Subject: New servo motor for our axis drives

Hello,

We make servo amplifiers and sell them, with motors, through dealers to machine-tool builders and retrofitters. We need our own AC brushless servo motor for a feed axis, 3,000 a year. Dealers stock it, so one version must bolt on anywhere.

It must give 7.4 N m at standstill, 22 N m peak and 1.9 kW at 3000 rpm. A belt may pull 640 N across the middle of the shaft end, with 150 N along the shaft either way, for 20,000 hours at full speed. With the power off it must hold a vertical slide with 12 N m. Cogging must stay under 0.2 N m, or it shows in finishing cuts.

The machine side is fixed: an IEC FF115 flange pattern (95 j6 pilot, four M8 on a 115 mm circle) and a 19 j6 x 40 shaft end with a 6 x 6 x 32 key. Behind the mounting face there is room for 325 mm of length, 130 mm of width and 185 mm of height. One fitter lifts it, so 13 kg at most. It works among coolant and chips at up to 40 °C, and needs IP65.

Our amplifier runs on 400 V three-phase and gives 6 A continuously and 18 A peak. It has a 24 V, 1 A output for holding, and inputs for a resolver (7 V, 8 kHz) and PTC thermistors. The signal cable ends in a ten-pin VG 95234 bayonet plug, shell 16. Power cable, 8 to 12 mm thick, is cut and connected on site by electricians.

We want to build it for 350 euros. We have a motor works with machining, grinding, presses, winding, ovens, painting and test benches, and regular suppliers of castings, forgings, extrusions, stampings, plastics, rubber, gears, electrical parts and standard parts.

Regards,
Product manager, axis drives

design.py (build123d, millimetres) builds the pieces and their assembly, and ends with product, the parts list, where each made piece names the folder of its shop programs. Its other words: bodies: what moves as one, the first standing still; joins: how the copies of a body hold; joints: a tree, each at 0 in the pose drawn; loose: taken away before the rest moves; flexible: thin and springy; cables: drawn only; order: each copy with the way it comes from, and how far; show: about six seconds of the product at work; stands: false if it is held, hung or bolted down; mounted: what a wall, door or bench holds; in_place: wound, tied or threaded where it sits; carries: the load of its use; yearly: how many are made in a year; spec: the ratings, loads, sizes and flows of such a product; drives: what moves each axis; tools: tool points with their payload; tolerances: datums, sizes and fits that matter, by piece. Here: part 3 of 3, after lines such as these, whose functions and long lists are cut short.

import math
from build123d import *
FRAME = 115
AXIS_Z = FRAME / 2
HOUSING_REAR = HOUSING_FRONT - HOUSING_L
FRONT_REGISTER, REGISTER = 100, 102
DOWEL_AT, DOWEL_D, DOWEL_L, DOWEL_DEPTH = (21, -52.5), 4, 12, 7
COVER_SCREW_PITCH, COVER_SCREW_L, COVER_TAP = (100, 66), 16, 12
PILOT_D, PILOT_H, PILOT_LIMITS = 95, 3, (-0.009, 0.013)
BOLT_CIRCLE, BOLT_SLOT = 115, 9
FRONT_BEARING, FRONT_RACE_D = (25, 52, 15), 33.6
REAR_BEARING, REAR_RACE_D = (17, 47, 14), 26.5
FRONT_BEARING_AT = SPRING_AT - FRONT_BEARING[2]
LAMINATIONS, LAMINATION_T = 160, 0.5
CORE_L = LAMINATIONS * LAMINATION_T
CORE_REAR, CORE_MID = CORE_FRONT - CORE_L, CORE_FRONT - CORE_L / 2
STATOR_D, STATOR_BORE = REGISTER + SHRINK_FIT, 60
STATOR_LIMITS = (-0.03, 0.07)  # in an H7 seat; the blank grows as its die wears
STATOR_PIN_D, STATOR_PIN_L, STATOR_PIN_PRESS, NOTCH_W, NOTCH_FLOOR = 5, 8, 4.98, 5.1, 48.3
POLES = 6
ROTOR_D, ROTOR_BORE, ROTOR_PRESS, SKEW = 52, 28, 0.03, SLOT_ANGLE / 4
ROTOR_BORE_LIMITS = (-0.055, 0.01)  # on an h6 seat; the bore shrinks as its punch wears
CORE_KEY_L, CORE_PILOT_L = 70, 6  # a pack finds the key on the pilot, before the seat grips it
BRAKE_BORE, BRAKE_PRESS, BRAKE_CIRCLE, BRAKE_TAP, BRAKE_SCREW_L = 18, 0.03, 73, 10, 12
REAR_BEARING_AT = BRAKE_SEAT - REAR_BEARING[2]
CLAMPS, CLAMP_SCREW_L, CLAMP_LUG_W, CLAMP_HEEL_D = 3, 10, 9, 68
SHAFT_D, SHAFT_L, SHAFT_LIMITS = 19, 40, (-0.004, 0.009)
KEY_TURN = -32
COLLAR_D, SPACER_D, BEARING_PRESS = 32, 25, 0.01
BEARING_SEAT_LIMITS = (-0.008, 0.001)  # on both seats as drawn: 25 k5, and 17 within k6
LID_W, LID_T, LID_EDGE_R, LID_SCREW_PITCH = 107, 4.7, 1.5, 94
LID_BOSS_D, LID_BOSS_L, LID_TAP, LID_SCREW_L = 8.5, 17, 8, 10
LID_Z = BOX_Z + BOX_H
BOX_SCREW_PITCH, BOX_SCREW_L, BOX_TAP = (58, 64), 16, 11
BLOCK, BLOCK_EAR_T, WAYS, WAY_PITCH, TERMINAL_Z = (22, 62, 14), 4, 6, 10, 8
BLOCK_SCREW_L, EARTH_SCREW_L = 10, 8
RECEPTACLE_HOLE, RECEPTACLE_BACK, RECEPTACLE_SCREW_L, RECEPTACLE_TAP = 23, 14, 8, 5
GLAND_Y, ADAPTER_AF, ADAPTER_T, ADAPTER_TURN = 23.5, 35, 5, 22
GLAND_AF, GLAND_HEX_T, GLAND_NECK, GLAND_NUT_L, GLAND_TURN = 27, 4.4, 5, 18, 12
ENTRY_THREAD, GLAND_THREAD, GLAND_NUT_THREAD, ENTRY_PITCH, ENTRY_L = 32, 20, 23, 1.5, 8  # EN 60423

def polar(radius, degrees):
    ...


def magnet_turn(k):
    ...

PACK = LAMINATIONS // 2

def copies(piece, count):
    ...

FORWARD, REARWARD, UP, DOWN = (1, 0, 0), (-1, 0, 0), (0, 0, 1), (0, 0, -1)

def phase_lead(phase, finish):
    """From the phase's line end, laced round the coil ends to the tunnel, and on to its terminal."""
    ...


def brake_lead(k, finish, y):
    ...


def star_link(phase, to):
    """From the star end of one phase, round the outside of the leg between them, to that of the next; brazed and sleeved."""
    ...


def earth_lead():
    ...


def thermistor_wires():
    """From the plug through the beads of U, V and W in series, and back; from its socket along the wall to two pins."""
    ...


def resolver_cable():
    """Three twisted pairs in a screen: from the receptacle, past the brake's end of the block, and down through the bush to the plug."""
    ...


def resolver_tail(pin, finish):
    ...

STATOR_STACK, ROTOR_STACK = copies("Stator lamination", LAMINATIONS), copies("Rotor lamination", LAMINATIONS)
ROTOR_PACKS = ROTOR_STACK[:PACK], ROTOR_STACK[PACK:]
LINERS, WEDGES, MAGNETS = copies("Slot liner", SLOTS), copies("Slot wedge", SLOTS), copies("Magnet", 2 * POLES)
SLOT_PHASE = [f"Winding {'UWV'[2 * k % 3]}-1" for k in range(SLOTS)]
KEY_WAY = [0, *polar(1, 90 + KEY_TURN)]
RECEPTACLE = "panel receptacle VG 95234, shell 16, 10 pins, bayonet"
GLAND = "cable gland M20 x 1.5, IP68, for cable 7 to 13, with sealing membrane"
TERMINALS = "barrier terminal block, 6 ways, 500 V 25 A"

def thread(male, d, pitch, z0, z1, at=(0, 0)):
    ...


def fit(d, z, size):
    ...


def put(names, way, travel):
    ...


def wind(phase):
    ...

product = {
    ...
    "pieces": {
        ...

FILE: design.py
        "Receptacle insert": {"bought": RECEPTACLE, "finish": "#4a2320 plastic", "grams": 16},
        "Receptacle gasket": {"bought": "flange gasket VG 95234 DA, shell 16", "material": "rubber NBR", "finish": "grey rubber", "grams": 0.8},
        "Adapter gasket": {"bought": "flat sealing washer for M32, 32.2 x 36 x 1", "material": "rubber NBR", "finish": "black rubber", "grams": 0.25},
        "Gland gasket": {"bought": "flat sealing washer for M20, 20.2 x 25 x 1", "material": "rubber NBR", "finish": "black rubber", "grams": 0.2},
        "Gland adapter": {"bought": "hexagon reducer M32 x 1.5 to M20 x 1.5, nickel-plated brass", "material": "brass C360", "finish": "nickel", "grams": 62,
                          "threads": [thread(True, ENTRY_THREAD, ENTRY_PITCH, 0, -ENTRY_L), thread(False, GLAND_THREAD, ENTRY_PITCH, ADAPTER_T, -ENTRY_L)]},
        "Gland body": {"bought": GLAND, "material": "PA6", "finish": "black plastic", "grams": 7.5,
                       "threads": [thread(True, GLAND_THREAD, ENTRY_PITCH, 0, -ENTRY_L), thread(True, GLAND_NUT_THREAD, ENTRY_PITCH, GLAND_HEX_T, GLAND_HEX_T + GLAND_NECK + 9)]},
        "Gland seal": {"bought": GLAND, "material": "rubber NBR", "finish": "black rubber", "grams": 1.5},
        "Gland nut": {"bought": GLAND, "material": "PA6", "finish": "black plastic", "grams": 4.7, "threads": [thread(False, GLAND_NUT_THREAD, ENTRY_PITCH, 0, 10)]},
        "Lead bush": {"bought": "nylon snap bush for a 12 mm hole, grip 5.5", "material": "PA6", "finish": "white plastic", "grams": 0.4, "flexible": True},
        "Terminal block": {"bought": TERMINALS, "material": "bakelite", "finish": "brown plastic", "grams": 18},
        "Terminal": {"bought": TERMINALS, "material": "brass C260", "finish": "brass", "grams": 3},
        "Earth lug": {"bought": "ring terminal DIN 46234 4 - 2.5", "material": "copper", "finish": "tin", "grams": 0.37},
        "Earth washer": {"bought": "DIN137 M4"},
        "Earth screw": {"bought": f"ISO7045 M4x{EARTH_SCREW_L}"},
        "Dowel": {"bought": f"ISO2338 {DOWEL_D}x{DOWEL_L}"},
        "Stator pin": {"bought": f"ISO2338 {STATOR_PIN_D}x{STATOR_PIN_L}"},
        "Brake screw": {"bought": f"ISO4762 M4x{BRAKE_SCREW_L}"},
        "Box screw": {"bought": f"ISO4762 M4x{BOX_SCREW_L}"},
        "Clamp screw": {"bought": f"ISO4762 M3x{CLAMP_SCREW_L}"},
        "Cover screw": {"bought": f"ISO10642 M4x{COVER_SCREW_L}", "finish": "blackened steel"},
        "Lid screw": {"bought": f"ISO10642 M3x{LID_SCREW_L}", "finish": "blackened steel"},
        "Block screw": {"bought": f"ISO7045 M4x{BLOCK_SCREW_L}"},
        "Receptacle screw": {"bought": f"ISO7045 M3x{RECEPTACLE_SCREW_L}", "finish": "stainless steel"},
    },
    "tolerances": {
        "Housing": {"features": [fit(REGISTER, CORE_MID - HOUSING_REAR, "H7")]},
        "Stator lamination": {"features": [fit(STATOR_D, LAMINATION_T / 2, list(STATOR_LIMITS))]},
        "Rotor lamination": {"features": [fit(ROTOR_BORE, 0, list(ROTOR_BORE_LIMITS))]},
        "Front shield": {"features": [fit(PILOT_D, PILOT_H / 2, list(PILOT_LIMITS))]},
        "Shaft": {"features": [fit(SHAFT_D, SHAFT_L / 4, list(SHAFT_LIMITS)),
                               fit(FRONT_BEARING[0] + BEARING_PRESS, FRONT_BEARING_AT + FRONT_BEARING[2] / 2, list(BEARING_SEAT_LIMITS)),
                               fit(REAR_BEARING[0] + BEARING_PRESS, REAR_BEARING_AT + REAR_BEARING[2] / 2, list(BEARING_SEAT_LIMITS))]},
    },
    "bodies": {
        "frame": ["Housing-1"],
        "rotor": ["Shaft-1", *ROTOR_STACK, *MAGNETS, *copies("Balance ring", 2), "Rotor band-1", "Front inner ring-1", "Rear inner ring-1", "Inner shim-1", "Circlip-1",
                  "Flinger-1", "Flinger lip-1", "Shaft key-1", "Core key-1", "Brake key-1", "Brake hub-1", "Resolver rotor-1", "Resolver nut-1"],
        "cap": ["Shaft cap-1"],
    },
    # Tie screws are tightened to 5 N m, clamp screws to 0.5 N m.
    # Thread-locker holds the seal carrier and all screws but those of lid and earth lug, and seals the stator's pin; it has no joins here
    "joins": [
        *[[a, b, "weld"] for a, b in zip(STATOR_STACK, STATOR_STACK[1:])],  # laser seams in the six grooves
        *[[name, "Housing-1", "press"] for name in STATOR_STACK],  # the housing is shrunk on at 170 C
        ["Stator pin-1", "Housing-1", "press"],
        *[[name, phase, "glue"] for names in (LINERS, WEDGES) for name, phase in zip(names, SLOT_PHASE)],  # impregnating resin
        *[[name, STATOR_STACK[LAMINATIONS // 2], "glue"] for name in LINERS],  # the resin bonds them to every lamination
        *[[name, tape, "glue"] for name, tape in zip(copies("Phase barrier", 4), ("Phase tape V-2", "Phase tape V-5", "Phase tape W-2", "Phase tape W-5"))],
        *[[name, f"Winding {phase}-1", "glue"] for phase in "VW" for name in copies(f"Phase tape {phase}", POLES)],
        *[[name, "Winding U-1", "glue"] for name in copies("Coil tape", 2)],
        *[[name, f"Winding {phase}-1", "glue"] for name, phase in zip(copies("Thermistor", 3), "UVW")],
        *[[a, b, "glue"] for pack in ROTOR_PACKS for a, b in zip(pack, pack[1:])],  # their bonding varnish is baked under pressure
        *[[name, "Shaft-1", "press"] for name in (*ROTOR_STACK[:-round(CORE_PILOT_L / LAMINATION_T)], "Brake hub-1")],  # put on at 150 C
        *[[name, "Shaft-1", "press"] for name in ("Front inner ring-1", "Rear inner ring-1", "Flinger-1", "Shaft key-1", "Core key-1", "Brake key-1")],
        *[[name, "Shaft-1", "glue"] for name in copies("Balance ring", 2)],
        *[[name, ROTOR_PACKS[k // POLES][PACK // 2], "glue"] for k, name in enumerate(MAGNETS)],  # to all that lie under them
        *[[name, "Rotor band-1", "glue"] for name in (*MAGNETS, *copies("Balance ring", 2))],
        ["Lip seal-1", "Seal carrier-1", "press"],
        ["Dowel-1", "Front shield-1", "press"],
        ["Dowel-2", "Rear shield-1", "press"],
        ["Dowel-3", "Rear shield-1", "press"],
        ["Receptacle insert-1", "Receptacle-1", "glue"],  # bonded by its maker
        ["Lead bush-1", "Terminal box-1", "snap"],
        ["Resolver plug-1", "Resolver socket-1", "snap"],
        ["Thermistor plug-1", "Thermistor socket-1", "snap"],
        ["Thermistor socket-1", "Terminal box-1", "glue"],
        ["Lid gasket-1", "Lid-1", "glue"],  # it stays in its channel when the lid is lifted
    ],
    "joints": [
        {"name": "shaft", "type": "hinge", "on": "frame", "moves": "rotor", "at": [0, 0, AXIS_Z], "axis": [1, 0, 0]},
        {"name": "cap", "type": "slide", "on": "rotor", "moves": "cap", "at": [0, 0, AXIS_Z], "axis": [1, 0, 0], "range": [0, 60], "loose": True},
    ],
    # 1.35 N m/A when hot: 5.5 A at stall, 17 A peak.
    # All three phases drive all twelve magnets, and the rated torque falls from 7.4 N m at stall to 6 at 3000 rpm
    "drives": [{"joint": "shaft", "by": ["Winding U-1", "Magnet-1"], "rated": 7.4, "peak": 22, "speed": 18000, "brake": True}],
    "tools": [{"on": "Shaft-1", "at": [SHAFT_L / 2, 0, AXIS_Z], "payload_kg": 65}],
    "carries": [{"on": ["Shaft-1"], "newtons": 640}],
    "stands": False,
    "mounted": ["Front shield-1"],
    # The amplifier, its fuses, current limit and stop circuit, and both field cables belong to the machine; the leads end at the terminal block and the receptacle.
    # Power: amplifier, 3 x 400 V, 5.5 A (17 A peak) -> gland -> terminals U, V, W -> 1 mm2 leads in glass sleeve -> windings, joined in star.
    # Brake: the amplifier's brake output, 24 V DC, 0.75 A -> gland -> terminals plus and minus -> 0.5 mm2 leads -> brake coil.
    # Earth: gland -> earth terminal -> 1.5 mm2 lead -> earth screw in the box -> its bare feet and rim -> frame and lid.
    # Resolver: the amplifier's 7 V 8 kHz, 50 mA, and its sine and cosine inputs -> receptacle, six pins and one for the screen -> screened cable -> plug on the resolver.
    # Thermistors: the amplifier's PTC input, 2.5 V -> receptacle -> two leads -> socket and plug in the box -> three beads in series.
    "cables": [
        phase_lead("U", "black plastic"),
        phase_lead("V", "brown plastic"),
        phase_lead("W", "grey plastic"),
        star_link("V", "W"),
        star_link("W", "U"),
        brake_lead(4, "red plastic", -15),
        brake_lead(5, "blue plastic", -20),
        earth_lead(),
        *thermistor_wires(),
        resolver_cable(),
        *[resolver_tail(pin, finish) for pin, finish in zip((0, 1, 2, 5, 6, 7, 8), ("red", "black", "yellow", "blue", "white", "orange", "grey"))],
    ],
    "order": [
        # Each phase is drawn in together with its wedges, and its ends are then pressed to shape
        {"group": "stator", "steps": [
            {"put": [STATOR_STACK[0]]},
            *[put(name, REARWARD, 4 * LAMINATION_T) for name in STATOR_STACK[1:]],
            put(LINERS, REARWARD, 2 * CORE_L),
            *wind("V"),
            {"put": copies("Phase tape V", POLES), "in_place": "wound"},
            put("Phase barrier-1", FORWARD, 20),
            put("Phase barrier-2", REARWARD, 20),
            *wind("W"),
            {"put": copies("Phase tape W", POLES), "in_place": "wound"},
            put("Phase barrier-3", FORWARD, 20),
            put("Phase barrier-4", REARWARD, 20),
            *wind("U"),
            {"put": copies("Coil tape", 2), "in_place": "wound"},
        ]},
        # The magnets are laid between their ribs unmagnetised; the rotor is magnetised once it is banded
        {"group": "rotor unit", "steps": [
            *[{"group": f"{end} pack", "steps": [{"put": [pack[0]]}, *[put(name, REARWARD, 4 * LAMINATION_T) for name in pack[1:]]]} for end, pack in zip(("front", "rear"), ROTOR_PACKS)],
            {"group": "keyed shaft", "steps": [{"put": ["Shaft-1"]}, put("Balance ring-1", REARWARD, 210), put("Core key-1", KEY_WAY, 25)]},
            {"put": ["@front pack"]},
            put("@rear pack", REARWARD, 10),
            put("@keyed shaft", FORWARD, 205),
            *[put(name, [0, *polar(1, KEY_TURN + magnet_turn(k))], 10) for k, name in enumerate(MAGNETS)],
            put("Balance ring-2", REARWARD, 125),
            {"put": ["Rotor band-1"], "in_place": "wound"},
            put(["Front inner ring-1", "Front outer ring-1"], FORWARD, 90),
            put("Brake key-1", KEY_WAY, 20),
            put(["Brake hub-1", "Brake body-1"], REARWARD, 95),
            put(["Rear inner ring-1", "Rear outer ring-1"], REARWARD, 60),
            put("Inner shim-1", REARWARD, 50),
            put("Circlip-1", REARWARD, 50),
            put("Outer shim-1", REARWARD, 50),
            {"group": "rear end", "steps": [{"put": ["Rear shield-1"]}, put("O-ring-1", FORWARD, 15), put("O-ring-2", REARWARD, 45), put("Dowel-2", FORWARD, 20), put("Dowel-3", REARWARD, 45)]},
            put("@rear end", REARWARD, 100),
            put(copies("Brake screw", 4), REARWARD, 65),
        ]},
        {"group": "front end", "steps": [{"put": ["Front shield-1"]}, put("Front O-ring-1", REARWARD, 15), put("Dowel-1", REARWARD, 20)]},
        {"group": "carrier", "steps": [{"put": ["Seal carrier-1"]}, put("Lip seal-1", REARWARD, 25), put("Carrier O-ring-1", FORWARD, 10)]},
        {"group": "cover", "steps": [{"put": ["Rear cover-1"]}, put("O-ring-3", FORWARD, 15)]},
        {"group": "lid", "steps": [{"put": ["Lid-1"]}, put("Lid gasket-1", DOWN, 15)]},
        {"put": ["Housing-1"]},
        put("Stator pin-1", DOWN, 12),
        put("@stator", REARWARD, 150),
        put("@front end", FORWARD, 115),
        # The rotor is lowered between centres, with a guide bush on its shaft end that runs in the front shield's bearing seat before the magnets reach the core.
        # The stator's leads are left 350 long: they are passed through the tunnel while the shield is still 200 away, drawn up as it closes, and cut to length in the box
        put("@rotor unit", REARWARD, 260),
        put("Sensor housing-1", REARWARD, 70),
        put(copies("Tie screw", 4), REARWARD, 250),
        put("Wave spring-1", FORWARD, 80),
        put("@carrier", FORWARD, 75),
        put(["Flinger-1", "Flinger lip-1"], FORWARD, 60),
        put(["Resolver rotor-1", "Resolver stator-1", "Resolver socket-1"], REARWARD, 45),
        put("Resolver nut-1", REARWARD, 25),
        put(copies("Resolver clamp", CLAMPS), REARWARD, 30),
        put(copies("Clamp screw", CLAMPS), REARWARD, 35),
        put("Box gasket-1", UP, 20),
        put("Terminal box-1", UP, 30),
        put(copies("Box screw", 4), UP, 65),
        put("Lead bush-1", UP, 60),
        put("Earth lug-1", UP, 45),
        put("Earth washer-1", UP, 45),
        put("Earth screw-1", UP, 50),
        put(["Terminal block-1", *copies("Terminal", WAYS)], UP, 45),
        put(copies("Block screw", 2), UP, 50),
        put("Receptacle gasket-1", FORWARD, 30),
        put(["Receptacle-1", "Receptacle insert-1"], FORWARD, 35),
        put(copies("Receptacle screw", 4), FORWARD, 35),
        put("Adapter gasket-1", FORWARD, 25),
        put("Gland adapter-1", FORWARD, 25),
        put("Gland gasket-1", FORWARD, 25),
        put(["Gland body-1", "Gland seal-1", "Gland nut-1"], FORWARD, 25),
        {"put": ["Resolver plug-1"], "path": [[0, -8, 0], [-30, 0, 0]]},
        put("Thermistor socket-1", UP, 50),
        {"put": ["Thermistor plug-1"], "path": [[8, 0, 0], [0, 0, 45]]},
        put("@cover", REARWARD, 20),
        put(copies("Cover screw", 4), REARWARD, 25),
        put("@lid", UP, 20),
        put(copies("Lid screw", 4), UP, 20),
        put("Shaft key-1", KEY_WAY, 20),
        put("Shaft cap-1", FORWARD, 55),
    ],
    "show": [
        {"move": {"cap": 60}, "seconds": 1},
        {"move": {"shaft": 90}, "seconds": 0.6},
        {"move": {"shaft": -180}, "seconds": 0.9},
        {"move": {"shaft": 1440}, "seconds": 2.2},
        {"move": {"shaft": 0}, "seconds": 1.8},
    ],
    "spec": {
        "size": [None, FRAME, LID_Z + LID_T],
        "grams": 11000,
        "volts": 400,
        "watts": 1900,
        "ip": 65,
        "mates": [["Front shield-1", f"PCD {BOLT_CIRCLE}"]],
        "loads": [{"on": "Shaft-1", "newtons": 640, "way": [0, 0, -1], "at": [SHAFT_L / 2, 0, AXIS_Z]}, {"joint": "shaft", "newton_metres": 22}],
    },
}
